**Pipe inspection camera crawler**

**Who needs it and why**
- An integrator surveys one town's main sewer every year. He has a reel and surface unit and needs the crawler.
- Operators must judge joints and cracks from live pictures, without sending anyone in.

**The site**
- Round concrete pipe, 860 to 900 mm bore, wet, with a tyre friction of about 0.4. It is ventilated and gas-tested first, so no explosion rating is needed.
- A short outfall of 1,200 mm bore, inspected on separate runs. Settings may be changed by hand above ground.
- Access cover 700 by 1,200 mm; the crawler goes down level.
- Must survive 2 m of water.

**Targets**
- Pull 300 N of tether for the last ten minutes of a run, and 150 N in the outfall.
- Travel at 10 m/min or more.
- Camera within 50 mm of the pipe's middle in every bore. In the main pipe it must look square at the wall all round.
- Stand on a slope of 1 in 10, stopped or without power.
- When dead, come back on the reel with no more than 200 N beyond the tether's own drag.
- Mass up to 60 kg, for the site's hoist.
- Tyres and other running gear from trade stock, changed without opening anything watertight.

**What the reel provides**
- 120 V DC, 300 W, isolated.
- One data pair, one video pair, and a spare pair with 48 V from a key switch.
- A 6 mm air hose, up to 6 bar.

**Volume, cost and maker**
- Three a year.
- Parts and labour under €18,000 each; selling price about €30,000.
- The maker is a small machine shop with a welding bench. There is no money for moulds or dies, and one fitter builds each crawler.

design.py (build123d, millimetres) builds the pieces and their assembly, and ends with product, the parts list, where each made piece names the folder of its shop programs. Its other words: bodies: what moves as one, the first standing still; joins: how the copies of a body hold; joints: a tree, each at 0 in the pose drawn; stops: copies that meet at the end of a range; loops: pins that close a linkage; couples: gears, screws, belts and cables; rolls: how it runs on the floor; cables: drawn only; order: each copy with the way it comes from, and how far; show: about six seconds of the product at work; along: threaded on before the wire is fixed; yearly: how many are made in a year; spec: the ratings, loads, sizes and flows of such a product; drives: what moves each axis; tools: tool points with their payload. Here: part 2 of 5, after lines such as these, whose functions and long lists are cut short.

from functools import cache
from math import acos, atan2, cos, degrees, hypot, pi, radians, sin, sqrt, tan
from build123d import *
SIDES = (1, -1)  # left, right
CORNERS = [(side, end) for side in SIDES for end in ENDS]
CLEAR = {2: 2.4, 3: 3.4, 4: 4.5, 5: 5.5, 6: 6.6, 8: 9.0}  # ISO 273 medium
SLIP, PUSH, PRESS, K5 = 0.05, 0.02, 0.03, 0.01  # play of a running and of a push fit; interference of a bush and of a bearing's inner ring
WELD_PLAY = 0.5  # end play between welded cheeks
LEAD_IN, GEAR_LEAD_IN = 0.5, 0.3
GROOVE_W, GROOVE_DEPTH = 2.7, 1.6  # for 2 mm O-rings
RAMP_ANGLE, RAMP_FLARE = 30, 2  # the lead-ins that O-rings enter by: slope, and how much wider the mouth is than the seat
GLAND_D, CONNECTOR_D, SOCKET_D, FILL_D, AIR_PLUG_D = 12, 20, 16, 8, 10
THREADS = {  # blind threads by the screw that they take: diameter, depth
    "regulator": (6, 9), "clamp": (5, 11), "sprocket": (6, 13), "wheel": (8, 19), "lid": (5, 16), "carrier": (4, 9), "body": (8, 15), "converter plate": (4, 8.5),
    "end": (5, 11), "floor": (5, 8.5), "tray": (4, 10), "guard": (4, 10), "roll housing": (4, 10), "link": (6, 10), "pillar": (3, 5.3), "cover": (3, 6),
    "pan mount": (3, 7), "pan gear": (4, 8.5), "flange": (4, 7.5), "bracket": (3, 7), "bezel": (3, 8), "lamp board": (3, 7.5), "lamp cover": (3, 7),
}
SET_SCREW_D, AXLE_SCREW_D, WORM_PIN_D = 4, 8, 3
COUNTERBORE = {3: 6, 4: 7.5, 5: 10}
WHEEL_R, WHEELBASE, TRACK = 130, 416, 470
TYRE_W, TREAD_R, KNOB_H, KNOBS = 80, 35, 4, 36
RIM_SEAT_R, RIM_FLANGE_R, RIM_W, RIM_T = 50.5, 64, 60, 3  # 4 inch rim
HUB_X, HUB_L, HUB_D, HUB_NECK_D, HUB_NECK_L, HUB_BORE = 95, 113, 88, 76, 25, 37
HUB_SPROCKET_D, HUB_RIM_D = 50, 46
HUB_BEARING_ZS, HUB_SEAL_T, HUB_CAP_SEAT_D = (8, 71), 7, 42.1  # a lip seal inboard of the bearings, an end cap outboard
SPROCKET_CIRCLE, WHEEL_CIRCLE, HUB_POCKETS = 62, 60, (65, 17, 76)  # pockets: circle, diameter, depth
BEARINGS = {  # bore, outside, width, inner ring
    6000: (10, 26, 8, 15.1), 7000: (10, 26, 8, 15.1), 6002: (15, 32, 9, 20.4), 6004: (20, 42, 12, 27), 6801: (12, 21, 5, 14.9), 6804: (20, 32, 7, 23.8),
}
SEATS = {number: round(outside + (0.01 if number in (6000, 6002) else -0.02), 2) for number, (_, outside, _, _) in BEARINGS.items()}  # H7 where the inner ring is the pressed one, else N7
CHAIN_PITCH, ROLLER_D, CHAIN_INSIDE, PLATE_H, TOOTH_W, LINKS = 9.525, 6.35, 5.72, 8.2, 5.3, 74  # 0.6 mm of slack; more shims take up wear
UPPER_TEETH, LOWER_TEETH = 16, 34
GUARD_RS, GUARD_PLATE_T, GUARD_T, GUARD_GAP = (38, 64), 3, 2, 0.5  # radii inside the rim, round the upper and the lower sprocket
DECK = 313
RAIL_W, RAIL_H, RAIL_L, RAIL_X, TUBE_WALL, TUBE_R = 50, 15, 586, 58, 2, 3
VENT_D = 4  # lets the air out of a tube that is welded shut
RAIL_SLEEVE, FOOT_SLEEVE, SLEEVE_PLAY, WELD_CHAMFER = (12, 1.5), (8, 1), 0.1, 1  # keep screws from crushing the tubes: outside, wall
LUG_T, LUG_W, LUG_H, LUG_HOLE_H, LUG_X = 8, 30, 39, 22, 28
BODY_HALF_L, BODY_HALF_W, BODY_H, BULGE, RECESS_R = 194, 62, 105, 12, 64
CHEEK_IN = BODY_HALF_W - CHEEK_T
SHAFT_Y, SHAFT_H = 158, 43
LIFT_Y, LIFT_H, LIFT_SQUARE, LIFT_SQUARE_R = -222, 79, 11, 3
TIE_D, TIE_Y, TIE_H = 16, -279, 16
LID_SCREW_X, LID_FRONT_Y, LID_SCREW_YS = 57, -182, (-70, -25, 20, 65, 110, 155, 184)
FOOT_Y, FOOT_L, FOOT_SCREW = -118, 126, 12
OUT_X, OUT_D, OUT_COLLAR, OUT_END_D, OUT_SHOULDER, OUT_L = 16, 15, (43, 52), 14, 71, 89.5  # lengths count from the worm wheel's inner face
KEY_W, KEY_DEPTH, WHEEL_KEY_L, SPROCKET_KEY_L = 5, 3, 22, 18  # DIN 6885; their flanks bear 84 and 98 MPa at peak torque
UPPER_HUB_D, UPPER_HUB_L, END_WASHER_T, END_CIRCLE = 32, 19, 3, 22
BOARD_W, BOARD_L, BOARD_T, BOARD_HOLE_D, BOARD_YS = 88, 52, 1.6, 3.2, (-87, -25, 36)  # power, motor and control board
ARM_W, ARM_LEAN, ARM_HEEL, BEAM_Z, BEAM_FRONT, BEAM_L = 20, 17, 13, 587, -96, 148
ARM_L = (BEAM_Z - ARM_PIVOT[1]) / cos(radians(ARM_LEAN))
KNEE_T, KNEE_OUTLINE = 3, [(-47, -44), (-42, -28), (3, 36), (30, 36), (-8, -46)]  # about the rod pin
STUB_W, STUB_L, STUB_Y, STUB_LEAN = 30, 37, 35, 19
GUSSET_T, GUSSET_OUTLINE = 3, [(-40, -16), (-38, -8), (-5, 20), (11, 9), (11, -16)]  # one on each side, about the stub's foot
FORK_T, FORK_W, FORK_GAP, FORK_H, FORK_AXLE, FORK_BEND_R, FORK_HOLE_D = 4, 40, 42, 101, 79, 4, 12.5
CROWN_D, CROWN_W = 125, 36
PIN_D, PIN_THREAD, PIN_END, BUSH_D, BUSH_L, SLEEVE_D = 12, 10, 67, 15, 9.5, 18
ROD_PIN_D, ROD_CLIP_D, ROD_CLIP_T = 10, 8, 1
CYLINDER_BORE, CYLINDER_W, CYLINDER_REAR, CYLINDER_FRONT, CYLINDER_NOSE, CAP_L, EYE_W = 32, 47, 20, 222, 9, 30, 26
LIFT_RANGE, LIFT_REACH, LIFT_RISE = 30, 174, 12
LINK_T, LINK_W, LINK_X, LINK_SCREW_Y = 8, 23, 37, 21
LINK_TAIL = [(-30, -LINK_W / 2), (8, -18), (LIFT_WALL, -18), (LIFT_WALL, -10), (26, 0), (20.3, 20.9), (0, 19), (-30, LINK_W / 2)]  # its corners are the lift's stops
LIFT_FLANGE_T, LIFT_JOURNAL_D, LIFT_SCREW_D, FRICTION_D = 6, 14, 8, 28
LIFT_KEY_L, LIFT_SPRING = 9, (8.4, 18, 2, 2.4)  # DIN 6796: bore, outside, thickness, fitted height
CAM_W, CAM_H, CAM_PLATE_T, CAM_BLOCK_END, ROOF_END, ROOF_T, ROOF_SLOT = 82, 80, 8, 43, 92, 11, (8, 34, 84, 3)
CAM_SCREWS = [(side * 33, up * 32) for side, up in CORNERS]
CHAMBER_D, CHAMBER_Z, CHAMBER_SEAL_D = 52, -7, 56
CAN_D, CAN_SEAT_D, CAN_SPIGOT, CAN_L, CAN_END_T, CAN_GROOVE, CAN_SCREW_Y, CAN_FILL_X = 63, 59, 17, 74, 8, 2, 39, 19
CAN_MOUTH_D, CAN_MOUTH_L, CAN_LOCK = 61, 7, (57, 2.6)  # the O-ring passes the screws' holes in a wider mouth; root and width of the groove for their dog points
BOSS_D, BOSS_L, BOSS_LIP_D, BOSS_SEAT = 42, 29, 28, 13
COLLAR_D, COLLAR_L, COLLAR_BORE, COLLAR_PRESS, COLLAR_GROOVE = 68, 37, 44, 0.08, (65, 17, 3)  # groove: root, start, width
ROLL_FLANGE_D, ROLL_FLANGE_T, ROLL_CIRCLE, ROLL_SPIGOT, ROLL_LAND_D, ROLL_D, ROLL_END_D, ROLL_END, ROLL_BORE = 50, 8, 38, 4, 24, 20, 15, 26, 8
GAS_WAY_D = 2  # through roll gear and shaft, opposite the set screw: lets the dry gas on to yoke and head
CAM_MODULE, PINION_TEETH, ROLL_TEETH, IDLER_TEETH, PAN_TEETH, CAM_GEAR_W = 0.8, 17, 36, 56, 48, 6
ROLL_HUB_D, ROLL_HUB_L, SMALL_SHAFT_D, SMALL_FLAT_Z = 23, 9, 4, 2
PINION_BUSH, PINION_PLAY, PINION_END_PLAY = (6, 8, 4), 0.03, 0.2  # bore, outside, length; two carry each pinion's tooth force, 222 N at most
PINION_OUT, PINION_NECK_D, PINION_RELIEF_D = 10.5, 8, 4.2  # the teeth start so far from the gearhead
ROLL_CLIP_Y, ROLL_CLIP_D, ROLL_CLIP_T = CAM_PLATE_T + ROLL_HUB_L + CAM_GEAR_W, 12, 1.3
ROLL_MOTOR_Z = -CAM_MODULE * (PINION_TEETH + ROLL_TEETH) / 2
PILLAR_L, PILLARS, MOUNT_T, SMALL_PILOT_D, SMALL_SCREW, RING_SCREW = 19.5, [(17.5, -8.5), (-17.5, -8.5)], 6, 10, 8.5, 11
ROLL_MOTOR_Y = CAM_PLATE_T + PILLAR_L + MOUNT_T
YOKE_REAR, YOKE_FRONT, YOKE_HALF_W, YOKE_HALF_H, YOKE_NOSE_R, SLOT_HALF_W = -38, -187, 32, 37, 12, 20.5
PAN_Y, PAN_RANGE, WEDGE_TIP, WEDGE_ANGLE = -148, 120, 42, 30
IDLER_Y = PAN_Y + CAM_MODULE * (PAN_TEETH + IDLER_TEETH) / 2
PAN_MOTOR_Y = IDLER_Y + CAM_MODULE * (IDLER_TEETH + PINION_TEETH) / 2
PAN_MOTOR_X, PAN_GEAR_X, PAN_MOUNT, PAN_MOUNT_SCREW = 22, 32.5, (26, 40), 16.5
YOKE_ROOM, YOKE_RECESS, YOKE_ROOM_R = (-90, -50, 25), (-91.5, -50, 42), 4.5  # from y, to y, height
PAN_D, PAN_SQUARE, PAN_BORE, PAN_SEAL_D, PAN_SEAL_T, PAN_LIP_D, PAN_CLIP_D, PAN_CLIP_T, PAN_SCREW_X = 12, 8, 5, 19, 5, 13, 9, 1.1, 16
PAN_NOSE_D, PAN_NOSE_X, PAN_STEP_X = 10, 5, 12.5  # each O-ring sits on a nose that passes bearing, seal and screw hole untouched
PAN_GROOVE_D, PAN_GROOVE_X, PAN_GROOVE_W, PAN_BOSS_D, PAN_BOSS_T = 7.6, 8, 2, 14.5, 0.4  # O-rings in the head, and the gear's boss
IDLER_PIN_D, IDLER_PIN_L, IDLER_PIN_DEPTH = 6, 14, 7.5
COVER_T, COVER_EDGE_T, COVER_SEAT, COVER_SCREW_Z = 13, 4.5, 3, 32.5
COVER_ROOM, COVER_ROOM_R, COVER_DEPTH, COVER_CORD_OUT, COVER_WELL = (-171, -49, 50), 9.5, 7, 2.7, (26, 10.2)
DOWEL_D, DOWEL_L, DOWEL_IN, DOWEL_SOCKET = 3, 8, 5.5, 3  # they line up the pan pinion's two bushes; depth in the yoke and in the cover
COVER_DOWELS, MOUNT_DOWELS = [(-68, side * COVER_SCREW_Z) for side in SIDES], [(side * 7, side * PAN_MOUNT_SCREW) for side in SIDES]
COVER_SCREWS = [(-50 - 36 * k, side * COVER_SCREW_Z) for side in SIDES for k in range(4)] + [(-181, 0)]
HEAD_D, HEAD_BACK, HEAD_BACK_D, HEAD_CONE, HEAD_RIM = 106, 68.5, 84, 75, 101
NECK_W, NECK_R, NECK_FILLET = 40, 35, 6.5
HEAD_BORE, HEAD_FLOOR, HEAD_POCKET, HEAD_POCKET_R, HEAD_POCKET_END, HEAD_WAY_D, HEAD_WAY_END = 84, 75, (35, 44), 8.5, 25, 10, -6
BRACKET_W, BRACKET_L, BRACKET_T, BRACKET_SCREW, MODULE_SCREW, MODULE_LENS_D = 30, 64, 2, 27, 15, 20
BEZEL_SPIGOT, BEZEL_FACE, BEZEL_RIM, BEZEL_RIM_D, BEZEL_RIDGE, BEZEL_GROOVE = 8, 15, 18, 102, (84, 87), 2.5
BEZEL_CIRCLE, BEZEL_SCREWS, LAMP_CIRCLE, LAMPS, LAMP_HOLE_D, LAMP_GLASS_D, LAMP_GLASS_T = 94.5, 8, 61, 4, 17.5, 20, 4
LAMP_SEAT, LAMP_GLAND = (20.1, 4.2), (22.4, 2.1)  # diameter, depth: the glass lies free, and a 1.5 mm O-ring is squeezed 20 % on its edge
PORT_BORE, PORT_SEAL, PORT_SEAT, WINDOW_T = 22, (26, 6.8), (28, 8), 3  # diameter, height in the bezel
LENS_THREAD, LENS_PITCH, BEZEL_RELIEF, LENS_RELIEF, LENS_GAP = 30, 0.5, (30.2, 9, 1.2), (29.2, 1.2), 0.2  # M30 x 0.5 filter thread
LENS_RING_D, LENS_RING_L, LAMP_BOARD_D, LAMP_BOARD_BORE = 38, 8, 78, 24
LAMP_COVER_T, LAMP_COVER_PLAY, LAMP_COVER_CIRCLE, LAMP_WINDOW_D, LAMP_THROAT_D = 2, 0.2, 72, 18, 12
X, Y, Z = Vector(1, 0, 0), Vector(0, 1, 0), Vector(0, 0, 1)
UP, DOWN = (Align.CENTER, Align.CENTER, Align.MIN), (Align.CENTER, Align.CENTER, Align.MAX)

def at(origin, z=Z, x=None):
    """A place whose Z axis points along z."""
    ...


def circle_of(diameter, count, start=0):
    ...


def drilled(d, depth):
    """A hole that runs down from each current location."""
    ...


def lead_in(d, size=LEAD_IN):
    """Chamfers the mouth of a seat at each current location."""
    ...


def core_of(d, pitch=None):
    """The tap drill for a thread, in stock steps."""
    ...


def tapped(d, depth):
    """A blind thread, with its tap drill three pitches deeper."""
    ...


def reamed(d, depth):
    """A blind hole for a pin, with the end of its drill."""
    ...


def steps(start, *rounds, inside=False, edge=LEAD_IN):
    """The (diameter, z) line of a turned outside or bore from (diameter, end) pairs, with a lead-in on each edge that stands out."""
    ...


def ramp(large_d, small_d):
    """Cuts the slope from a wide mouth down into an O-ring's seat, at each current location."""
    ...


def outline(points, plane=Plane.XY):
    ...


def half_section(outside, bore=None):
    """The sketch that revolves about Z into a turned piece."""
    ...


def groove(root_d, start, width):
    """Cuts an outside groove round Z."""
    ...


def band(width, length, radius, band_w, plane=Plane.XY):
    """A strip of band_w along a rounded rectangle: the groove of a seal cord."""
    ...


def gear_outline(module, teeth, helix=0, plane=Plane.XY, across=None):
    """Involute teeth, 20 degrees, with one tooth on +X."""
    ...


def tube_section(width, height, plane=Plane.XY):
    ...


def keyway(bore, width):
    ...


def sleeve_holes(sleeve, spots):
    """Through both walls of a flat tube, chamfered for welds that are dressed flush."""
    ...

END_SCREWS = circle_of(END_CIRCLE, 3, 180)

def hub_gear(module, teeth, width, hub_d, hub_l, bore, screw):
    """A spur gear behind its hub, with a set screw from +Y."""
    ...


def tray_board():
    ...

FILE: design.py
def make_control_board():
    return tray_board()


def make_motor_board():
    return tray_board()


def make_power_board():
    return tray_board()


# ---------------------------------------------------------------- Top arm
FOOT_HOLES = [(side * LID_SCREW_X, end * FOOT_SCREW) for side, end in CORNERS]
EYE_SPACER_L = LUG_X - EYE_W / 2 - WELD_PLAY
PIN_GRIP = LUG_X + LUG_T + EYE_SPACER_L  # a spacer stands outside each lug
PIN_SHOULDER, PIN_RELIEF = PIN_GRIP + WELD_PLAY, (7.8, 2.5)  # the nuts tighten on the shoulders, and leave the lugs unbent
PIN_TIP = [(PIN_THREAD, PIN_SHOULDER), *steps(PIN_SHOULDER, (PIN_THREAD, PIN_END), edge=1)[2:]]
PIVOT_PIN = [(d, -z) for d, z in PIN_TIP[::-1]] + steps(-PIN_SHOULDER, (PIN_D - SLIP, PIN_SHOULDER), edge=0.3) + PIN_TIP
SLEEVE_L = LUG_X - ARM_W / 2 - WELD_PLAY
ARM_BUSH = steps(-SLEEVE_L, (SLEEVE_D, 0), (BUSH_D + PRESS, BUSH_L)), steps(-SLEEVE_L, (PIN_D, BUSH_L), inside=True, edge=0.3)
EYE_SPACER = steps(0, (SLEEVE_D, EYE_SPACER_L)), steps(0, (PIN_D, EYE_SPACER_L), inside=True, edge=0.3)
ROD_CLIP_X = ARM_W / 2 + KNEE_T + WELD_PLAY
ROD_PIN_LINE = steps(-ROD_CLIP_X - 3.5, (ROD_PIN_D - SLIP, ROD_CLIP_X + 3.5))


def make_arm_foot():
    with BuildPart() as foot:
        extrude(tube_section(RAIL_W, RAIL_H, Plane.YZ), FOOT_L / 2, both=True)
        sleeve_holes(FOOT_SLEEVE, FOOT_HOLES)
    return foot.part


def make_arm_bar():
    rise = ARM_W / 2 * tan(radians(ARM_LEAN))
    with BuildPart() as bar:
        extrude(outline([(-ARM_W / 2, -ARM_HEEL), (ARM_W / 2, -ARM_HEEL), (ARM_W / 2, ARM_L + rise), (-ARM_W / 2, ARM_L - rise)], Plane.YZ), ARM_W / 2, both=True)
        with Locations(at((ARM_W / 2, 0, 0), X)):
            drilled(BUSH_D, ARM_W)
    return bar.part


def make_arm_beam():
    with BuildPart() as beam:
        extrude(tube_section(ARM_W, ARM_W), BEAM_L)
    return beam.part


def make_arm_stub():
    with BuildPart() as stub:
        extrude(tube_section(ARM_W, STUB_W, Plane.XY.offset(STUB_L)), -2 * STUB_L)
        split(bisect_by=Plane.XY.rotated((STUB_LEAN, 0, 0)))
        with Locations(at((0, STUB_W / 2, STUB_L / 2), Y)):
            drilled(VENT_D, TUBE_WALL)
    return stub.part


def make_knee_plate():
    with BuildPart() as plate:
        extrude(outline(KNEE_OUTLINE), KNEE_T, dir=Z)
        with Locations((0, 0, KNEE_T)):
            drilled(ROD_PIN_D, KNEE_T)
    return plate.part


def make_gusset():
    with BuildPart() as gusset:
        extrude(outline(GUSSET_OUTLINE), GUSSET_T, dir=Z)
    return gusset.part


def make_wheel_fork():
    with BuildPart() as fork:
        with BuildSketch(Plane.XZ) as strap:
            Rectangle(FORK_GAP + 2 * FORK_T, FORK_H, align=(Align.CENTER, Align.MIN))
            fillet(strap.vertices().group_by(Axis.Y)[0], FORK_BEND_R + FORK_T)
            with Locations((0, FORK_T)):
                RectangleRounded(FORK_GAP, 2 * FORK_H, FORK_BEND_R, align=(Align.CENTER, Align.MIN), mode=Mode.SUBTRACT)
        extrude(amount=FORK_W / 2, both=True)
        with Locations(at((FORK_GAP, 0, FORK_AXLE), X)):
            drilled(FORK_HOLE_D, 2 * FORK_GAP)
    return fork.part


def make_pivot_pin():
    with BuildPart() as pin:
        revolve(half_section(PIVOT_PIN), Axis.Z)
        groove(PIN_RELIEF[0], PIN_SHOULDER, PIN_RELIEF[1])
        groove(PIN_RELIEF[0], -PIN_SHOULDER - PIN_RELIEF[1], PIN_RELIEF[1])
    return pin.part


def make_arm_bush():
    with BuildPart() as bush:
        revolve(half_section(*ARM_BUSH), Axis.Z)
    return bush.part


def make_eye_spacer():
    with BuildPart() as spacer:
        revolve(half_section(*EYE_SPACER), Axis.Z)
    return spacer.part


def make_rod_pin():
    with BuildPart() as pin:
        revolve(half_section(ROD_PIN_LINE), Axis.Z)
        groove(ROD_CLIP_D, ROD_CLIP_X, ROD_CLIP_T + SLIP)
        groove(ROD_CLIP_D, -ROD_CLIP_X - ROD_CLIP_T - SLIP, ROD_CLIP_T + SLIP)
    return pin.part


# ---------------------------------------------------------------- Camera lift
LINK_L = LIFT_REACH - LINK_SCREW_Y
LIFT_JOURNAL_L = CHEEK_IN - LINK_X - 0.5
LIFT_PIN_END = LIFT_JOURNAL_L + LIFT_KEY_L
LIFT_PIN = steps(-LIFT_FLANGE_T, (FRICTION_D, 0), (LIFT_JOURNAL_D - SLIP, LIFT_PIN_END))
FRICTION_T = CHEEK_IN - LINK_X - LINK_T  # faced to suit the links' plate, and slid in once the camera stands between the cheeks
FRICTION_WASHER = steps(0, (FRICTION_D, FRICTION_T), edge=0.3), steps(0, (LIFT_JOURNAL_D, FRICTION_T), inside=True, edge=0.3)
TIE_ROD = steps(-BODY_HALF_W, (TIE_D - SLIP, BODY_HALF_W))


def make_lift_link():
    with BuildPart() as link:
        with BuildSketch():
            with BuildLine():
                Polyline((-LINK_L, -LINK_W / 2), *LINK_TAIL, (-LINK_L, LINK_W / 2))
                ThreePointArc((-LINK_L, LINK_W / 2), (-LINK_L - LINK_W / 2, 0), (-LINK_L, -LINK_W / 2))
            make_face()
            Circle(LIFT_JOURNAL_D / 2, mode=Mode.SUBTRACT)
            with Locations((-LINK_L, 0)):
                Circle(CLEAR[6] / 2, mode=Mode.SUBTRACT)
        extrude(amount=LINK_T, dir=Z)
    return link.part


def make_lift_pin():
    """Its square keys it in the cheek. Its screw draws link and friction washer against the cheek through a conical spring:
    at 4 kN the two sides always drag with 30 N m, against the camera's 12, and 100 N at the head sets the height."""
    with BuildPart() as pin:
        revolve(half_section(LIFT_PIN), Axis.Z)
        with BuildSketch(Plane.XY.offset(LIFT_JOURNAL_L)):
            Circle(LIFT_JOURNAL_D)
            RectangleRounded(LIFT_SQUARE - SLIP, LIFT_SQUARE - SLIP, LIFT_SQUARE_R, mode=Mode.SUBTRACT)
        extrude(amount=LIFT_KEY_L, mode=Mode.SUBTRACT)
        with Locations((0, 0, LIFT_PIN_END)):
            drilled(LIFT_SCREW_D, LIFT_PIN_END + LIFT_FLANGE_T)
    return pin.part


def make_friction_washer():
    with BuildPart() as washer:
        revolve(half_section(*FRICTION_WASHER), Axis.Z)
    return washer.part


def make_tie_rod():
    with BuildPart() as rod:
        revolve(half_section(TIE_ROD), Axis.Z)
    return rod.part


# ---------------------------------------------------------------- Camera roll unit
CHAMBER_GROOVE = (CHAMBER_SEAL_D + 4 - 2 * GROOVE_W, CHAMBER_SEAL_D + 4)
LINK_GROOVE_W = LINK_W + 0.3
CAN = steps(0, (CAN_SEAT_D - SLIP, CAN_SPIGOT - CAN_MOUTH_L), (CAN_MOUTH_D - 0.2, CAN_SPIGOT), (CAN_D, CAN_L))
CAN_LOCK_Z = CAN_SCREW_Y - CAM_BLOCK_END + CAN_SPIGOT - CAN_LOCK[1] / 2
CAN_INSIDE = steps(0, (CHAMBER_D, CAN_L - CAN_END_T), inside=True)
ROLL_SEAL_Y = -BOSS_L + BOSS_SEAT - BEARINGS[6804][2]
ROLL_SHAFT = steps(YOKE_REAR - ROLL_SPIGOT, (ROLL_D - SLIP, YOKE_REAR), (ROLL_FLANGE_D + COLLAR_PRESS, YOKE_REAR + ROLL_FLANGE_T), (ROLL_LAND_D, ROLL_SEAL_Y),
                   (ROLL_D - K5, CAM_PLATE_T - 0.2), (ROLL_END_D - PUSH, ROLL_END))
ROLL_SHAFT_INSIDE = steps(YOKE_REAR - ROLL_SPIGOT, (ROLL_BORE, ROLL_END), inside=True)
FLANGE_SINK = 4.2
SET_FLAT = (5, 0.5)  # width and depth of a flat for a set screw
ROLL_FLAT_Y = CAM_PLATE_T + ROLL_HUB_L / 2
COLLAR = steps(0, (COLLAR_D, COLLAR_L)), steps(0, (ROLL_FLANGE_D, ROLL_FLANGE_T), (COLLAR_BORE, COLLAR_L), inside=True)
PILLAR = steps(0, (6, PILLAR_L), edge=0.2), steps(0, (CLEAR[3], PILLAR_L), inside=True, edge=0)
ROLL_GEAR = (CAM_MODULE, ROLL_TEETH, CAM_GEAR_W, ROLL_HUB_D, ROLL_HUB_L, ROLL_END_D, 3)
PINION_BORE, PINION_FLAT = SMALL_SHAFT_D + SLIP, (SMALL_SHAFT_D + SLIP) / 2 - SET_FLAT[1]
PINION_TEETH_END, PILOT_DEPTH = PINION_OUT + CAM_GEAR_W, MOUNT_T - PINION_BUSH[2]
PINION_REACHES = (ROLL_MOTOR_Y - CAM_PLATE_T, YOKE_HALF_W + COVER_DEPTH - PAN_MOTOR_X)  # to the outer bushes, in the roll housing and in the left cover


def pinion_line(reach, edge=0.2):
    """Two journals, and between them a neck whose shoulders run against the bushes."""
    journal, start, end = PINION_BUSH[0] - PINION_PLAY, PILOT_DEPTH + PINION_END_PLAY, reach + PINION_BUSH[2] - 2 * PINION_END_PLAY
    near, far = MOUNT_T + PINION_END_PLAY, reach - PINION_END_PLAY
    return [(journal - 2 * edge, start), (journal, start + edge), (journal, near), (PINION_NECK_D, near),
            (PINION_NECK_D, far), (journal, far), (journal, end - edge), (journal - 2 * edge, end)]


ROLL_PINION, PAN_PINION = (pinion_line(reach) for reach in PINION_REACHES)


def make_camera_block():
    with BuildPart() as block:
        extrude(outline([(CAM_PLATE_T, -CAM_H / 2), (CAM_BLOCK_END, -CAM_H / 2), (CAM_BLOCK_END, CAM_H / 2 - ROOF_T), (ROOF_END, CAM_H / 2 - ROOF_T), (ROOF_END, CAM_H / 2), (CAM_PLATE_T, CAM_H / 2)], Plane.YZ), CAM_W / 2, both=True)
        with BuildSketch(Plane.XY.offset(CAM_H / 2)):  # the slot along the roof
            with Locations((0, (ROOF_SLOT[1] + ROOF_SLOT[2]) / 2)):
                SlotCenterToCenter(ROOF_SLOT[2] - ROOF_SLOT[1], ROOF_SLOT[0], rotation=90)
        extrude(amount=-ROOF_SLOT[3], mode=Mode.SUBTRACT)
        with BuildSketch(Plane.XZ.offset(-CAM_PLATE_T)):
            with Locations((0, CHAMBER_Z)):
                Circle(CHAMBER_GROOVE[1] / 2)
                Circle(CHAMBER_GROOVE[0] / 2, mode=Mode.SUBTRACT)
        extrude(amount=-GROOVE_DEPTH, mode=Mode.SUBTRACT)
        with Locations(at((0, CAM_BLOCK_END, CHAMBER_Z), Y)):
            drilled(CHAMBER_D, CAM_BLOCK_END)
            drilled(CAN_SEAT_D, CAN_SPIGOT)
            drilled(CAN_MOUTH_D, CAN_MOUTH_L)
            lead_in(CAN_MOUTH_D, GEAR_LEAD_IN)
            with Locations((0, 0, -CAN_MOUTH_L)):
                ramp(CAN_MOUTH_D, CAN_SEAT_D)
        with Locations(*[at((x, CAM_PLATE_T, z), -Y) for x, z in CAM_SCREWS]):
            tapped(*THREADS["roll housing"])
        for side in SIDES:
            with Locations(at((side * LINK_X, LINK_SCREW_Y, LIFT_RISE), side * X, Y)):
                Box(2 * ROOF_END, LINK_GROOVE_W, CAM_W, align=UP, mode=Mode.SUBTRACT)  # the groove that keys the link
                tapped(*THREADS["link"])
            with Locations(at((side * CAM_W / 2, CAN_SCREW_Y, CHAMBER_Z), side * X)):
                drilled(SET_SCREW_D, CAM_W / 4)
    return block.part


def make_roll_housing():
    """Z runs toward the rear, Y down."""
    with BuildPart() as housing:
        Box(CAM_W, CAM_H, CAM_PLATE_T, align=UP)
        Cylinder(BOSS_D / 2, BOSS_L, align=DOWN)
        revolve(half_section(steps(-BOSS_L, (SEATS[6804], BOSS_SEAT - BOSS_L), (BOSS_LIP_D, CAM_PLATE_T - BEARINGS[6804][2]), (SEATS[6804], CAM_PLATE_T), inside=True, edge=0)), Axis.Z, mode=Mode.SUBTRACT)
        with Locations((0, 0, CAM_PLATE_T), at((0, 0, -BOSS_L), -Z)):
            lead_in(SEATS[6804])
        with Locations(*[(x, -z, CAM_PLATE_T) for x, z in CAM_SCREWS]):
            drilled(CLEAR[4], CAM_PLATE_T)
        with Locations(*[(x, -z, CAM_PLATE_T) for x, z in PILLARS]):
            tapped(*THREADS["pillar"])
        with Locations((0, -ROLL_MOTOR_Z, CAM_PLATE_T)):
            drilled(*PINION_BUSH[1:])
    return housing.part


def make_motor_can():
    with BuildPart() as can:
        revolve(half_section(CAN, CAN_INSIDE + [(GLAND_D, CAN_L - CAN_END_T), (GLAND_D, CAN_L)]), Axis.Z)  # M12 x 1.5 gland
        groove(CAN_SEAT_D - 2 * GROOVE_DEPTH, CAN_GROOVE, GROOVE_W)
        groove(CAN_LOCK[0], CAN_LOCK_Z, CAN_LOCK[1])
        with Locations((CAN_FILL_X, 0, CAN_L)):
            drilled(FILL_D, CAN_END_T)
    return can.part


def make_roll_shaft():
    with BuildPart() as shaft:
        revolve(half_section(ROLL_SHAFT, ROLL_SHAFT_INSIDE), Axis.Z)
        groove(ROLL_CLIP_D, ROLL_CLIP_Y, ROLL_CLIP_T + SLIP)
        with Locations(*[(x, y, YOKE_REAR + ROLL_FLANGE_T) for x, y in circle_of(ROLL_CIRCLE, 4, 45)]):
            drilled(CLEAR[4], ROLL_FLANGE_T)
            drilled(COUNTERBORE[4], FLANGE_SINK)
        with Locations((0, ROLL_END_D / 2, ROLL_FLAT_Y)):
            Box(ROLL_END_D, 2 * SET_FLAT[1], SET_FLAT[0], mode=Mode.SUBTRACT)
        with Locations(at((0, -ROLL_END_D / 2, ROLL_FLAT_Y), -Y)):
            drilled(GAS_WAY_D, ROLL_END_D / 2)
    return shaft.part


def make_roll_collar():
    with BuildPart() as collar:
        revolve(half_section(*COLLAR), Axis.Z)
        groove(*COLLAR_GROOVE)
    return collar.part


def make_roll_gear():
    with BuildPart() as gear:
        add(hub_gear(*ROLL_GEAR))
        with Locations(at((0, -ROLL_HUB_D / 2, ROLL_HUB_L / 2), -Y)):
            drilled(GAS_WAY_D, ROLL_HUB_D / 2)
    return gear.part

def camera_pinion(line):
    """Runs on a journal at each side of its teeth. The gearhead's shaft lies loose in its D-shaped bore, and passes only torque."""
    with BuildPart() as pinion:
        revolve(half_section(line), Axis.Z)
        extrude(gear_outline(CAM_MODULE, PINION_TEETH, plane=Plane.XY.offset(PINION_OUT)), CAM_GEAR_W, dir=Z)
        with BuildSketch() as bore:
            Circle(PINION_BORE / 2)
            with Locations((0, PINION_FLAT)):
                Rectangle(PINION_BORE, PINION_BORE, align=(Align.CENTER, Align.MIN), mode=Mode.SUBTRACT)
        extrude(bore.sketch, PINION_TEETH_END, mode=Mode.SUBTRACT)
        with Locations((0, 0, line[-1][1])):
            drilled(PINION_RELIEF_D, line[-1][1] - PINION_TEETH_END)
    return pinion.part


def make_roll_pinion():
    return camera_pinion(ROLL_PINION)


def make_pan_pinion():
    return camera_pinion(PAN_PINION)


def motor_seat(x, y):
    """The gearhead's pilot and the pinion's inner bush, in line through a mount."""
    with Locations(at((x, y, 0), -Z)):
        drilled(PINION_BUSH[1], MOUNT_T)
        drilled(SMALL_PILOT_D, PILOT_DEPTH)
        lead_in(SMALL_PILOT_D, GEAR_LEAD_IN)


def make_pillar():
    with BuildPart() as pillar:
        revolve(half_section(*PILLAR), Axis.Z)
    return pillar.part


def make_roll_motor_mount():
    with BuildPart() as mount:
        with BuildSketch():
            with Locations((0, CHAMBER_Z)):
                Circle(CHAMBER_D / 2 - 0.5)
            Circle(CLEAR[ROLL_BORE] / 2, mode=Mode.SUBTRACT)
            with Locations(*[(side * x, z) for side in SIDES for x, z in ((SMALL_SCREW, ROLL_MOTOR_Z), (RING_SCREW, 0))]):
                Circle(CLEAR[2] / 2, mode=Mode.SUBTRACT)
            with Locations(*PILLARS):
                Circle(CLEAR[3] / 2, mode=Mode.SUBTRACT)
        extrude(amount=MOUNT_T)
        motor_seat(0, ROLL_MOTOR_Z)
    return mount.part


# ---------------------------------------------------------------- Camera yoke and head
COVER_MIDDLE = (COVER_ROOM[0] + COVER_ROOM[1]) / 2
COVER_CORD = (COVER_ROOM[1] - COVER_ROOM[0] + 2 * COVER_CORD_OUT, COVER_ROOM[2] + 2 * COVER_CORD_OUT, COVER_ROOM_R + COVER_CORD_OUT)
FLANGE_GROOVE = (22.9, 27, 1.2)  # face seal 24 x 1.5
YOKE_DOWELS = [(PAN_MOTOR_X, PAN_MOTOR_Y + y, z) for y, z in MOUNT_DOWELS] + [(YOKE_HALF_W, y, z) for y, z in COVER_DOWELS]
PAN_SEAT = BEARINGS[6801][2]
PAN_SEAL_DEPTH = PAN_SEAT + PAN_SEAL_T + 0.5
PAN_END, TRUNNION_END = PAN_GEAR_X + CAM_GEAR_W - 0.2, YOKE_HALF_W + 3.5
PAN_SHAFT, TRUNNION = (steps(PAN_NOSE_X, (PAN_NOSE_D - SLIP, PAN_STEP_X), (PAN_D - K5, end)) for end in (PAN_END, TRUNNION_END))
TRUNNION_INSIDE = steps(PAN_NOSE_X, (PAN_BORE, TRUNNION_END), inside=True)
HEAD_BLANK = [(HEAD_BACK_D, -NECK_R), (HEAD_BACK_D, HEAD_BACK), (HEAD_D, HEAD_CONE), (HEAD_D, HEAD_RIM)]
HEAD_INSIDE = [(HEAD_BORE, HEAD_RIM - RAMP_FLARE / 2 / tan(radians(RAMP_ANGLE))), (HEAD_BORE + RAMP_FLARE, HEAD_RIM)]
BEZEL = steps(0, (HEAD_BORE - SLIP, BEZEL_SPIGOT), (HEAD_D, BEZEL_RIM))
BEZEL_INSIDE = steps(0, (PORT_BORE, PORT_SEAL[1]), (PORT_SEAL[0], PORT_SEAT[1]), (PORT_SEAT[0], BEZEL_RELIEF[1]),
                     (core_of(LENS_THREAD, LENS_PITCH), BEZEL_FACE), (BEZEL_RIDGE[0], BEZEL_RIM), inside=True, edge=0)
LENS_THREAD_END = BEZEL_RELIEF[1] + BEZEL_RELIEF[2]
LENS_SPIGOT = BEZEL_FACE + LENS_GAP - PORT_SEAT[1] - WINDOW_T
LENS_RING = steps(-LENS_SPIGOT, (LENS_THREAD, 0), (LENS_RING_D, LENS_RING_L)), [(PORT_BORE, -LENS_SPIGOT), (PORT_BORE, 2), (LENS_RING_D - 9, LENS_RING_L)]


def yoke_side(plane):
    """The outline of the yoke and its covers, with the rounded nose."""
    with BuildSketch(plane) as side:
        with Locations((YOKE_REAR, 0)):
            Rectangle(YOKE_REAR - YOKE_FRONT, 2 * YOKE_HALF_H, align=(Align.MAX, Align.CENTER))
        fillet(side.vertices().group_by(Axis.X)[0], YOKE_NOSE_R)
    return side.sketch


def window(start, end, height, radius, plane):
    with BuildSketch(plane) as shape:
        with Locations(((start + end) / 2, 0)):
            RectangleRounded(end - start, height, radius)
    return shape.sketch


def make_camera_yoke():
    tip, back = PAN_Y + WEDGE_TIP, YOKE_HALF_H * tan(radians(WEDGE_ANGLE))
    with BuildPart() as yoke:
        extrude(yoke_side(Plane.YZ), YOKE_HALF_W, both=True)
        slot = [(YOKE_FRONT, -YOKE_HALF_H), (tip + back, -YOKE_HALF_H), (tip, 0), (tip + back, YOKE_HALF_H), (YOKE_FRONT, YOKE_HALF_H)]
        extrude(outline(slot, Plane.YZ), SLOT_HALF_W, both=True, mode=Mode.SUBTRACT)  # the neck swings up to either slope
        extrude(window(*YOKE_ROOM, YOKE_ROOM_R, Plane.YZ), YOKE_HALF_W, both=True, mode=Mode.SUBTRACT)
        extrude(window(*YOKE_RECESS, YOKE_ROOM_R, Plane.YZ.offset(PAN_MOTOR_X)), YOKE_HALF_W, mode=Mode.SUBTRACT)
        for side in SIDES:
            with Locations(at((side * YOKE_HALF_W, PAN_Y, 0), side * X)):
                drilled(SEATS[6801], PAN_SEAT)
                lead_in(SEATS[6801])
                drilled(PAN_SEAL_D, PAN_SEAL_DEPTH)
                drilled(PAN_LIP_D, YOKE_HALF_W)
            with Locations(*[at((side * YOKE_HALF_W, y, z), side * X) for y, z in COVER_SCREWS]):
                tapped(*THREADS["cover"])
        with Locations(*[at((PAN_MOTOR_X, PAN_MOTOR_Y, up * PAN_MOUNT_SCREW), X) for up in SIDES]):
            tapped(*THREADS["pan mount"])
        with Locations(at((YOKE_HALF_W, IDLER_Y, 0), X)):
            reamed(IDLER_PIN_D, IDLER_PIN_DEPTH)
        with Locations(*[at(mouth, X) for mouth in YOKE_DOWELS]):
            reamed(DOWEL_D, DOWEL_IN)
        with Locations(at((0, YOKE_REAR, 0), Y, X)):
            drilled(ROLL_D, YOKE_REAR - YOKE_ROOM[1] + 1)
            with Locations(*circle_of(ROLL_CIRCLE, 4, 45)):
                tapped(*THREADS["flange"])
        with BuildSketch(Plane.XZ.offset(-YOKE_REAR)):
            Circle(FLANGE_GROOVE[1] / 2)
            Circle(FLANGE_GROOVE[0] / 2, mode=Mode.SUBTRACT)
        extrude(amount=FLANGE_GROOVE[2], mode=Mode.SUBTRACT)
    return yoke.part


def make_side_cover():
    """X runs along the camera, Z outward."""
    with BuildPart() as cover:
        with BuildSketch(Plane.YZ):
            with BuildLine():
                Polyline((-YOKE_HALF_H, COVER_EDGE_T), (-YOKE_HALF_H, 0), (YOKE_HALF_H, 0), (YOKE_HALF_H, COVER_EDGE_T))
                ThreePointArc((YOKE_HALF_H, COVER_EDGE_T), (0, COVER_T), (-YOKE_HALF_H, COVER_EDGE_T))
            make_face()
        extrude(amount=YOKE_FRONT, dir=X)
        extrude(yoke_side(Plane.XY), COVER_T + 1, mode=Mode.INTERSECT)
        extrude(window(*COVER_ROOM, COVER_ROOM_R, Plane.XY), COVER_DEPTH, mode=Mode.SUBTRACT)
        extrude(band(*COVER_CORD, GROOVE_W, Plane((COVER_MIDDLE, 0, 0))), GROOVE_DEPTH, mode=Mode.SUBTRACT)
        with Locations(at((PAN_Y, 0, 0), -Z)):  # room for the leads to turn into the trunnion
            drilled(*COVER_WELL)
        with Locations(at((PAN_MOTOR_Y, 0, COVER_DEPTH), -Z)):
            drilled(*PINION_BUSH[1:])
        with Locations(*[at((x, y, 0), -Z) for x, y in COVER_DOWELS]):
            reamed(DOWEL_D, DOWEL_SOCKET)
        with Locations(*[(x, y, COVER_T) for x, y in COVER_SCREWS]):
            drilled(CLEAR[3], COVER_T)
            drilled(COUNTERBORE[3], COVER_T - COVER_SEAT)
    return cover.part


def make_pan_motor_mount():
    with BuildPart() as mount:
        with BuildSketch():
            RectangleRounded(*PAN_MOUNT, YOKE_ROOM_R)
            with Locations(*MOUNT_DOWELS):
                Circle(DOWEL_D / 2, mode=Mode.SUBTRACT)
            with Locations(*[(0, up * SMALL_SCREW) for up in SIDES]):
                Circle(CLEAR[2] / 2, mode=Mode.SUBTRACT)
            with Locations(*[(0, up * PAN_MOUNT_SCREW) for up in SIDES]):
                Circle(CLEAR[3] / 2, mode=Mode.SUBTRACT)
        extrude(amount=MOUNT_T)
        motor_seat(0, 0)
    return mount.part


def make_idler_gear():
    with BuildPart() as gear:
        extrude(gear_outline(CAM_MODULE, IDLER_TEETH), CAM_GEAR_W, dir=Z)
        with Locations((0, 0, CAM_GEAR_W)):
            drilled(IDLER_PIN_D + SLIP, CAM_GEAR_W)
    return gear.part


def make_pan_gear():
    with BuildPart() as gear:
        extrude(gear_outline(CAM_MODULE, PAN_TEETH), CAM_GEAR_W, dir=Z)
        Cylinder(PAN_BOSS_D / 2, PAN_BOSS_T, align=DOWN)  # bears on the bearing's inner ring
        Box(PAN_SQUARE, PAN_SQUARE, 2 * CAM_GEAR_W, mode=Mode.SUBTRACT)
    return gear.part


def pan_stub(*section):
    """What the two stubs of the pan axis share: the O-ring's groove and the flat for the set screw."""
    revolve(half_section(*section), Axis.Z)
    groove(PAN_GROOVE_D, PAN_GROOVE_X - PAN_GROOVE_W / 2, PAN_GROOVE_W)
    with Locations((0, PAN_D / 2, PAN_SCREW_X)):
        Box(PAN_D, 2 * SET_FLAT[1], SET_FLAT[0], mode=Mode.SUBTRACT)


def make_pan_shaft():
    with BuildPart() as shaft:
        pan_stub(PAN_SHAFT)
        with BuildSketch(Plane.XY.offset(PAN_GEAR_X - PAN_BOSS_T)):
            Circle(PAN_D)
            Rectangle(PAN_SQUARE - SLIP, PAN_SQUARE - SLIP, mode=Mode.SUBTRACT)
        extrude(amount=CAM_GEAR_W + PAN_BOSS_T, mode=Mode.SUBTRACT)
        with Locations((0, 0, PAN_END)):
            tapped(*THREADS["pan gear"])
    return shaft.part


def make_pan_trunnion():
    """It is slid over the head's leads, which run straight through it."""
    with BuildPart() as trunnion:
        pan_stub(TRUNNION, TRUNNION_INSIDE)
        groove(PAN_CLIP_D, YOKE_HALF_W, PAN_CLIP_T + SLIP)
    return trunnion.part


def make_camera_head():
    """Z points forward, X along the pan axis."""
    with BuildPart() as head:
        revolve(half_section(HEAD_BLANK[1:]), Axis.Z)
        with BuildSketch(Plane.YZ) as neck:
            Circle(NECK_R)
            Rectangle(2 * NECK_R, HEAD_BACK, align=(Align.CENTER, Align.MIN))
            with Locations((0, HEAD_BACK)):
                Rectangle(HEAD_D, 2, align=(Align.CENTER, Align.MIN))
            fillet([v for v in neck.vertices() if abs(abs(v.X) - NECK_R) < 0.1 and v.Y > NECK_R], NECK_FILLET)
        extrude(amount=NECK_W / 2, both=True)
        revolve(half_section(HEAD_BLANK), Axis.Z, mode=Mode.INTERSECT)
        revolve(half_section([(HEAD_BORE, HEAD_FLOOR)] + HEAD_INSIDE), Axis.Z, mode=Mode.SUBTRACT)
        with BuildSketch(Plane.XY.offset(HEAD_FLOOR)):
            RectangleRounded(*HEAD_POCKET, HEAD_POCKET_R)
        extrude(amount=HEAD_POCKET_END - HEAD_FLOOR, mode=Mode.SUBTRACT)
        with Locations((0, 0, HEAD_FLOOR)):
            drilled(HEAD_WAY_D, HEAD_FLOOR - HEAD_WAY_END)
            with Locations(*[(0, up * BRACKET_SCREW) for up in SIDES]):
                tapped(*THREADS["bracket"])
        with Locations(*[(x, y, HEAD_RIM) for x, y in circle_of(BEZEL_CIRCLE, BEZEL_SCREWS, 180 / BEZEL_SCREWS)]):
            tapped(*THREADS["bezel"])
        with Locations(*[at((side * NECK_W / 2, 0, 0), side * X) for side in SIDES]):
            drilled(PAN_NOSE_D, NECK_W / 2)
            drilled(PAN_D, NECK_W / 2 - PAN_STEP_X)
            lead_in(PAN_D)
            with Locations((0, 0, PAN_STEP_X - NECK_W / 2)):
                ramp(PAN_D, PAN_NOSE_D)
        with Locations(*[at((side * PAN_SCREW_X, -side * NECK_R, 0), -side * Y) for side in SIDES]):
            drilled(SET_SCREW_D, NECK_R)
            drilled(CLEAR[4], NECK_R / 2)
    return head.part


def make_camera_bracket():
    with BuildPart() as bracket:
        with BuildSketch():
            RectangleRounded(BRACKET_W, BRACKET_L, 5)
            Circle(MODULE_LENS_D / 2 + 0.3, mode=Mode.SUBTRACT)
            with Locations(*[(0, up * MODULE_SCREW) for up in SIDES]):
                Circle(CLEAR[2] / 2, mode=Mode.SUBTRACT)
            with Locations(*[(0, up * BRACKET_SCREW) for up in SIDES]):
                Circle(CLEAR[3] / 2, mode=Mode.SUBTRACT)
        extrude(amount=BRACKET_T)
    return bracket.part


def make_bezel():
    with BuildPart() as bezel:
        revolve(half_section(BEZEL, BEZEL_INSIDE), Axis.Z)
        groove(HEAD_BORE - 2 * GROOVE_DEPTH, BEZEL_GROOVE, GROOVE_W)
        with BuildSketch(Plane.XY.offset(BEZEL_FACE)):  # the channel for the screw heads
            Circle(BEZEL_RIM_D / 2)
            Circle(BEZEL_RIDGE[1] / 2, mode=Mode.SUBTRACT)
        extrude(amount=BEZEL_RIM, mode=Mode.SUBTRACT)
        with Locations((0, 0, LENS_THREAD_END)):
            drilled(BEZEL_RELIEF[0], BEZEL_RELIEF[2])
        with Locations(Pos(0, 0, BEZEL_FACE)):
            drilled(LENS_THREAD, BEZEL_FACE - LENS_THREAD_END)
            with Locations(*circle_of(LAMP_CIRCLE, LAMPS, 45)):
                drilled(LAMP_HOLE_D, BEZEL_FACE)
                drilled(*LAMP_SEAT)
                drilled(*LAMP_GLAND)
            with Locations(*circle_of(BEZEL_CIRCLE, BEZEL_SCREWS, 180 / BEZEL_SCREWS)):
                drilled(CLEAR[3], BEZEL_FACE - BEZEL_SPIGOT)
            with Locations(*circle_of(LAMP_COVER_CIRCLE, LAMPS)):
                tapped(*THREADS["lamp cover"])
        with Locations(*[at((x, y, 0), -Z) for x, y in circle_of(LAMP_CIRCLE, LAMPS)]):
            tapped(*THREADS["lamp board"])
    return bezel.part


def make_lamp_cover():
    """Keeps the lamp glasses and their O-rings in, against the gas inside."""
    with BuildPart() as cover:
        with BuildSketch():
            Circle(BEZEL_RIDGE[0] / 2 - LAMP_COVER_PLAY)
            Circle(LENS_RING_D / 2 + LAMP_COVER_PLAY, mode=Mode.SUBTRACT)
            with Locations(*circle_of(LAMP_CIRCLE, LAMPS, 45)):
                Circle(LAMP_WINDOW_D / 2, mode=Mode.SUBTRACT)
            with Locations(*circle_of(LAMP_COVER_CIRCLE, LAMPS)):
                Circle(CLEAR[3] / 2, mode=Mode.SUBTRACT)
        extrude(amount=LAMP_COVER_T)
    return cover.part


def make_lens_ring():
    """Screws the window down on its O-ring."""
    with BuildPart() as ring:
        revolve(half_section(*LENS_RING), Axis.Z)
        groove(LENS_RELIEF[0], -LENS_RELIEF[1], LENS_RELIEF[1])
    return ring.part


def make_lamp_board():
    with BuildPart() as board:
        Cylinder(LAMP_BOARD_D / 2, BOARD_T, align=UP)
        with Locations((0, 0, BOARD_T)):
            drilled(LAMP_BOARD_BORE, BOARD_T)
            with Locations(*circle_of(LAMP_CIRCLE, LAMPS)):
                drilled(BOARD_HOLE_D, BOARD_T)
    return board.part


# ---------------------------------------------------------------- Bought parts: fasteners, bearings and seals
CAP_HEADS = {2: (3.8, 1.5), 3: (5.5, 2.5), 4: (7, 3), 5: (8.5, 4), 6: (10, 5), 8: (13, 6)}  # ISO 4762: across, key
BUTTON_HEADS = {3: (5.7, 1.65, 2), 4: (7.6, 2.2, 2.5), 5: (9.5, 2.75, 3), 6: (10.5, 3.3, 4), 8: (14, 4.4, 5)}  # ISO 7380: across, high, key
HEXAGONS = {6: (10, 4), 12: (18, 7.5)}  # ISO 4017: across flats, high
LOCK_NUTS = {3: (5.5, 2.4, 4), 5: (8, 4.7, 6.2), 10: (16, 8.4, 11.4), 12: (18, 10.8, 14.4), 16: (24, 14.8, 19.6)}  # ISO 7040: across flats, hexagon, overall
WASHERS = {3: (3.2, 7, 0.5), 10: (10.5, 20, 2), 12: (13, 24, 2.5)}  # ISO 7089
WIDE_WASHER = (8.4, 24, 2)  # ISO 7093


def hexagon(across, start, height, mode=Mode.ADD):
    with BuildSketch(Plane.XY.offset(start)) as shape:
        RegularPolygon(across / 2, 6, major_radius=False)
    extrude(shape.sketch, height, mode=mode)


def shank(d, length):
    tip = min(0.12 * d, 0.6)
    return [(d - 2 * tip, -length), (d, tip - length), (d, 0)]


def make_cap_screw(d, length):
    head, key = CAP_HEADS[d]
    with BuildPart() as screw:
        revolve(half_section(shank(d, length) + [(head, 0), (head, 0.9 * d), (head - 0.17 * d, d)]), Axis.Z)
        hexagon(key, 0.45 * d, d, Mode.SUBTRACT)
    return screw.part


def make_button_screw(d, length):
    head, high, key = BUTTON_HEADS[d]
    with BuildPart() as screw:
        with BuildSketch(Plane.XZ):
            with BuildLine():
                Polyline((0.22 * head, high), (0, high), (0, -length), *[(across / 2, z) for across, z in shank(d, length)], (head / 2, 0), (head / 2, 0.15 * high))
                ThreePointArc((head / 2, 0.15 * high), (0.38 * head, 0.68 * high), (0.22 * head, high))
            make_face()
        revolve(axis=Axis.Z)
        hexagon(key, 0.35 * high, high, Mode.SUBTRACT)
    return screw.part


def make_hexagon_bolt(d, length):
    with BuildPart() as bolt:
        revolve(half_section(shank(d, length)), Axis.Z)
        hexagon(HEXAGONS[d][0], 0, HEXAGONS[d][1])
    return bolt.part


def make_set_screw(d, length):
    with BuildPart() as screw:
        revolve(half_section(shank(d, length)), Axis.Z)
        hexagon(d / 2, -d / 2, d, Mode.SUBTRACT)
    return screw.part


def make_dog_screw(d, length):
    """ISO 4028, with a dog point of 2.5 x 2."""
    with BuildPart() as screw:
        revolve(half_section([(2.5, -length), (2.5, 2 - length), *shank(d, length - 2)]), Axis.Z)
        hexagon(d / 2, -d / 2, d, Mode.SUBTRACT)
    return screw.part


def make_lock_nut(d):
    across, high, overall = LOCK_NUTS[d]
    with BuildPart() as nut:
        hexagon(across, 0, high)
        revolve(half_section([(across, 0), (1.2 * across, 0.08 * across), (1.2 * across, high - 0.08 * across), (across, high)]), Axis.Z, mode=Mode.INTERSECT)
        with Locations((0, 0, high)):
            Cone(0.47 * across, 0.4 * across, overall - high, align=UP)
        with Locations((0, 0, overall)):
            drilled(d, overall)
    return nut.part


def make_ring(bore, outside, thickness):
    with BuildPart() as ring:
        revolve(half_section([(outside, 0), (outside, thickness)], [(bore, 0), (bore, thickness)]), Axis.Z)
    return ring.part


def make_bush(bore, outside, length):
    with BuildPart() as bush:
        revolve(half_section(steps(0, (outside, length), edge=0.3), steps(0, (bore, length), inside=True, edge=0.1)), Axis.Z)
    return bush.part


def make_conical_spring(bore, outside, thickness, high):
    with BuildPart() as spring:
        revolve(outline([(bore / 2, high - thickness), (outside / 2 - 1, 0), (outside / 2, 0), (outside / 2, thickness), (bore / 2 + 1, high), (bore / 2, high)], Plane.XZ), Axis.Z)
    return spring.part


def make_dowel(d, length):
    with BuildPart() as dowel:
        revolve(half_section(steps(0, (d, length), edge=d / 10)), Axis.Z)
    return dowel.part


def make_e_clip(groove_d, outside, thickness):
    with BuildPart() as clip:
        with BuildSketch():
            Circle(outside / 2)
            Circle(groove_d / 2, mode=Mode.SUBTRACT)
            Rectangle(outside, 0.85 * groove_d, align=(Align.MIN, Align.CENTER), mode=Mode.SUBTRACT)
        extrude(amount=thickness)
    return clip.part


def make_key(width, length, square_end=False):
    """DIN 6885 form A, or AB with one square end, standing on X = 0."""
    with BuildPart() as key:
        with BuildSketch(Plane((0, 0, 0), x_dir=Z, z_dir=X)):
            SlotOverall(length, width)
            if square_end:
                Rectangle(length / 2, width, align=(Align.MIN, Align.CENTER))
        extrude(amount=width)
    return key.part


def make_inner_ring(number):
    bore, _, width, split_d = BEARINGS[number]
    with BuildPart() as ring:
        revolve(half_section([(split_d, 0), (split_d, width)], steps(0, (bore, width), inside=True, edge=0.3)), Axis.Z)
    return ring.part


def make_outer_ring(number):
    _, outside, width, split_d = BEARINGS[number]
    with BuildPart() as ring:
        revolve(half_section(steps(0, (outside, width), edge=0.3), [(split_d + 0.6, 0), (split_d + 0.6, width)]), Axis.Z)
    return ring.part


def make_lip_seal(bore, outside, width):
    with BuildPart() as seal:
        revolve(half_section(steps(0, (outside, width), edge=0.3), [(bore + 2, 0), (bore, 0.3 * width), (bore + 1, 0.5 * width), (bore, 0.8 * width), (bore + 1, width)]), Axis.Z)
    return seal.part


def make_hub_cap():
    """Its rubber jacket is 0.3 over the nominal size."""
    across = BEARINGS[6004][1] + 0.3
    with BuildPart() as cap:
        revolve(half_section(steps(0, (across, HUB_SEAL_T))), Axis.Z)
        Cylinder(across / 2 - 2, HUB_SEAL_T - 1.5, align=UP, mode=Mode.SUBTRACT)
    return cap.part


def make_o_ring(bore, cord):
    with BuildPart() as ring:
        Torus((bore + cord) / 2, cord / 2)
    return ring.part


def make_seal_cord(width, length, radius, cord):
    with BuildSketch() as run:
        RectangleRounded(width, length, radius)
    path = run.sketch.wire()
    with BuildPart() as seal:
        with BuildSketch(Plane(path @ 0, z_dir=path % 0)):
            Circle(cord / 2)
        sweep(path=path)
    return seal.part


def make_gland():
    with BuildPart() as gland:
        revolve(half_section([(12, -8), (12, 5.5), (16.7, 5.5), (16.7, 16), (15.9, 17), (12, 22)], [(6, -8), (6, 22)]), Axis.Z)
        hexagon(15, 0, 3.5)
        with Locations((0, 0, 22)):
            drilled(6, 30)
    return gland.part


# ---------------------------------------------------------------- Bought parts: wheels and chains
TUBE_SECTION_R = 33
TUBE_RING_R = RIM_SEAT_R + TUBE_SECTION_R
STEM = at((RIM_SEAT_R + 3, 0, 10), (-1, 0, 1))
RIM_DISC = HUB_X + HUB_L - RIM_T - TRACK / 2


def make_tyre():
    bead, crown_r = RIM_W / 2, WHEEL_R - KNOB_H
    tread = lambda angle, out=0: (crown_r - TREAD_R + (TREAD_R + out) * cos(radians(angle)), (TREAD_R + out) * sin(radians(angle)))
    top = (TREAD_R + KNOB_H) / cos(radians(9)) - TREAD_R
    with BuildPart() as tyre:
        with BuildSketch(Plane.XZ):
            with BuildLine():
                Polyline((RIM_FLANGE_R, -bead), (RIM_SEAT_R, -bead), (RIM_SEAT_R, bead), (RIM_FLANGE_R, bead))
                for side in SIDES:
                    ThreePointArc((RIM_FLANGE_R, side * bead), (TUBE_RING_R + 3, side * TYRE_W / 2), tread(side * 62))
                ThreePointArc(tread(-62), tread(0), tread(62))
            make_face()
            with Locations((TUBE_RING_R, 0)):
                Circle(TUBE_SECTION_R, mode=Mode.SUBTRACT)
                Rectangle(2 * TUBE_SECTION_R, RIM_W - 16, align=(Align.MAX, Align.CENTER), mode=Mode.SUBTRACT)
        revolve(axis=Axis.Z)
        knobs = []
        for row in range(-2, 3):  # five staggered rows
            near, far = 25 * row - 9, 25 * row + 9
            face = outline([tread(near, -1.5), tread(near, top), tread(far, top), tread(far, -1.5)], Plane.XZ)
            knob = Solid.revolve(face.face(), 220 / KNOBS, Axis.Z)
            knobs += [knob.rotate(Axis.Z, (360 * (k + row % 2 / 2) + 20) / KNOBS) for k in range(KNOBS)]
        add(knobs)
    return tyre.part


def make_rim():
    bead, well = RIM_W / 2, RIM_SEAT_R - RIM_T
    with BuildPart() as rim:
        half = [(RIM_SEAT_R, bead), (RIM_FLANGE_R - 3, bead), (RIM_FLANGE_R, bead + 3), (RIM_FLANGE_R, bead + 6), (RIM_FLANGE_R - 2, bead + 6), (RIM_FLANGE_R - 5, bead + RIM_T), (well + 4, bead + RIM_T)]
        disc = [(well, bead - 1), (well, RIM_DISC + RIM_T), (HUB_RIM_D / 2, RIM_DISC + RIM_T), (HUB_RIM_D / 2, RIM_DISC), (well, RIM_DISC)]
        revolve(outline(half + disc + [(r, -z) for r, z in half[::-1]], Plane.XZ), Axis.Z)
        with Locations(*[(x, y, RIM_DISC + RIM_T) for x, y in circle_of(WHEEL_CIRCLE, 4)]):
            drilled(CLEAR[8], RIM_T)
        with Locations(Rot(0, 0, 45) * STEM):
            Cylinder(4.5, 26, mode=Mode.SUBTRACT)
    return rim.part


def make_inner_tube():
    with BuildPart() as tube:
        with BuildSketch(Plane.XZ):
            with Locations((TUBE_RING_R, 0)):
                Circle(TUBE_SECTION_R - 0.02)
            with Locations((RIM_SEAT_R, 0)):  # flattened in the rim's well
                Rectangle(TUBE_SECTION_R, RIM_W - 16.1, align=(Align.MIN, Align.CENTER))
        revolve(axis=Axis.Z)
        with Locations(Rot(0, 0, 45) * STEM):  # the valve
            Cylinder(4, 28, align=UP)
    return tube.part


def pitch_r(teeth):
    return CHAIN_PITCH / 2 / sin(pi / teeth)


CHAIN_DROP = (WHEEL_R - DECK - SHAFT_H, WHEELBASE / 2 - SHAFT_Y)  # the axle seen from the output shaft: up, outward


def chain_pins():
    """Where the pins lie, round the upper sprocket at the origin and the lower one; and the angle of a tooth gap on the lower."""
    small, large, way = pitch_r(UPPER_TEETH), pitch_r(LOWER_TEETH), atan2(CHAIN_DROP[1], CHAIN_DROP[0])
    wrap = pi - acos((large - small) / hypot(*CHAIN_DROP))
    leave, meet = way - wrap, way + wrap
    upper = lambda angle: Vector(cos(angle), sin(angle)) * small
    lower = lambda angle: Vector(*CHAIN_DROP) + Vector(cos(angle), sin(angle)) * large
    down, around, back = leave * UPPER_TEETH / (2 * pi), wrap * LOWER_TEETH / pi, (2 * pi - meet) * UPPER_TEETH / (2 * pi)
    strand, pins = (LINKS - down - around - back) / 2, []
    for k in range(LINKS):
        if k <= down or k >= LINKS - back:
            pins.append(upper(2 * pi * (k if k <= down else k - LINKS) / UPPER_TEETH))
        elif k <= down + strand:
            pins.append(upper(leave) + (lower(leave) - upper(leave)) * ((k - down) / strand))
        elif k <= down + strand + around:
            gap = leave + 2 * pi * (k - down - strand) / LOWER_TEETH
            pins.append(lower(gap))
        else:
            pins.append(lower(meet) + (upper(meet) - lower(meet)) * ((k - down - strand - around) / strand))
    return pins, degrees(gap) % (360 / LOWER_TEETH)


def make_chain():
    pins, _ = chain_pins()
    links = [Pos((a + b) / 2) * Rot(0, 0, degrees(atan2(b.Y - a.Y, b.X - a.X))) for a, b in zip(pins, pins[1:] + pins[:1])]
    with BuildSketch() as plate:
        SlotCenterToCenter(CHAIN_PITCH, PLATE_H)
    inner, outer = Solid.extrude(plate.face(), 1.3 * Z), Solid.extrude(plate.face(), 1.1 * Z)
    plates = [link * Pos(0, 0, z) * inner for link in links[::2] for z in (CHAIN_INSIDE / 2, -CHAIN_INSIDE / 2 - 1.3)]
    plates += [link * Pos(0, 0, z) * outer for link in links[1::2] for z in (CHAIN_INSIDE / 2 + 1.5, -CHAIN_INSIDE / 2 - 2.6)]
    with BuildPart() as pin:
        Cylinder(ROLLER_D / 2, CHAIN_INSIDE + 1)
        Cylinder(1.64, 13)
    with BuildPart() as chain:
        add(plates + [Pos(spot) * pin.solid() for spot in pins])
    return chain.part


def sprocket_outline(teeth):
    seat = ROLLER_D / 2 + 0.1
    with BuildSketch() as gap:
        Circle(seat)
        Polygon((-0.5 * seat, -0.866 * seat), (5, -0.866 * seat - 3.8), (5, 0.866 * seat + 3.8), (-0.5 * seat, 0.866 * seat), align=None)
    with BuildSketch() as wheel:
        Circle(pitch_r(teeth) + 0.9)
        with PolarLocations(pitch_r(teeth) + 0.1, teeth):
            add(gap.sketch, mode=Mode.SUBTRACT)
    return wheel.sketch


def make_upper_sprocket():
    with BuildPart() as sprocket:
        Cylinder(UPPER_HUB_D / 2, UPPER_HUB_L, align=UP)
        extrude(Plane.XY.offset(HUB_X - OUT_X - OUT_SHOULDER) * sprocket_outline(UPPER_TEETH), TOOTH_W, dir=Z)
        revolve(half_section(steps(0, (OUT_END_D, UPPER_HUB_L), inside=True)), Axis.Z, mode=Mode.SUBTRACT)
        keyway(OUT_END_D, KEY_W)
        with Locations(*[(x, y, UPPER_HUB_L) for x, y in END_SCREWS]):
            drilled(4, 9)
    return sprocket.part


def make_lower_sprocket():
    with BuildPart() as sprocket:
        extrude(sprocket_outline(LOWER_TEETH), TOOTH_W, dir=Z)
        revolve(half_section(steps(0, (HUB_SPROCKET_D, TOOTH_W), inside=True)), Axis.Z, mode=Mode.SUBTRACT)
        with Locations(*[(x, y, TOOTH_W) for x, y in circle_of(SPROCKET_CIRCLE, 4)]):
            drilled(CLEAR[6], TOOTH_W)
    return sprocket.part


def make_crown_tyre():
    with BuildPart() as tyre:
        with BuildSketch(Plane.XZ) as section:
            with Locations((34, 0)):
                Rectangle(CROWN_D / 2 - 34, CROWN_W, align=(Align.MIN, Align.CENTER))
            fillet(section.vertices().group_by(Axis.X)[-1], 16)
            fillet(section.vertices().group_by(Axis.X)[0], 4)
        revolve(axis=Axis.Z)
    return tyre.part


def make_crown_hub():
    half = [(9.1, 19), (15, 19), (15, 6), (30, 6), (31, 14), (34, 14)]
    with BuildPart() as hub:
        revolve(outline(half + [(r, -z) for r, z in half[::-1]], Plane.XZ), Axis.Z)
    return hub.part


def make_crown_sleeve():
    with BuildPart() as sleeve:
        revolve(half_section(steps(-FORK_GAP / 2, (21, -19.2), (18, 19.2), (21, FORK_GAP / 2), edge=0), [(12.2, -FORK_GAP / 2), (12.2, FORK_GAP / 2)]), Axis.Z)
    return sleeve.part


# ---------------------------------------------------------------- Chain guards
GUARD_L, GUARD_LEAN = hypot(*CHAIN_DROP), degrees(atan2(CHAIN_DROP[1], -CHAIN_DROP[0]))


def guard_outline(grow=0):
    """Round both sprockets and their chain; X runs from the output shaft to the axle."""
    small, large = (r + grow for r in GUARD_RS)
    lean = acos((small - large) / GUARD_L)
    head, foot = (small * cos(lean), small * sin(lean)), (GUARD_L + large * cos(lean), large * sin(lean))
    with BuildSketch() as shape:
        with BuildLine():
            Line(head, foot)
            ThreePointArc(foot, (GUARD_L + large, 0), (foot[0], -foot[1]))
            Line((foot[0], -foot[1]), (head[0], -head[1]))
            ThreePointArc((head[0], -head[1]), (-small, 0), head)
        make_face()
    return shape.sketch
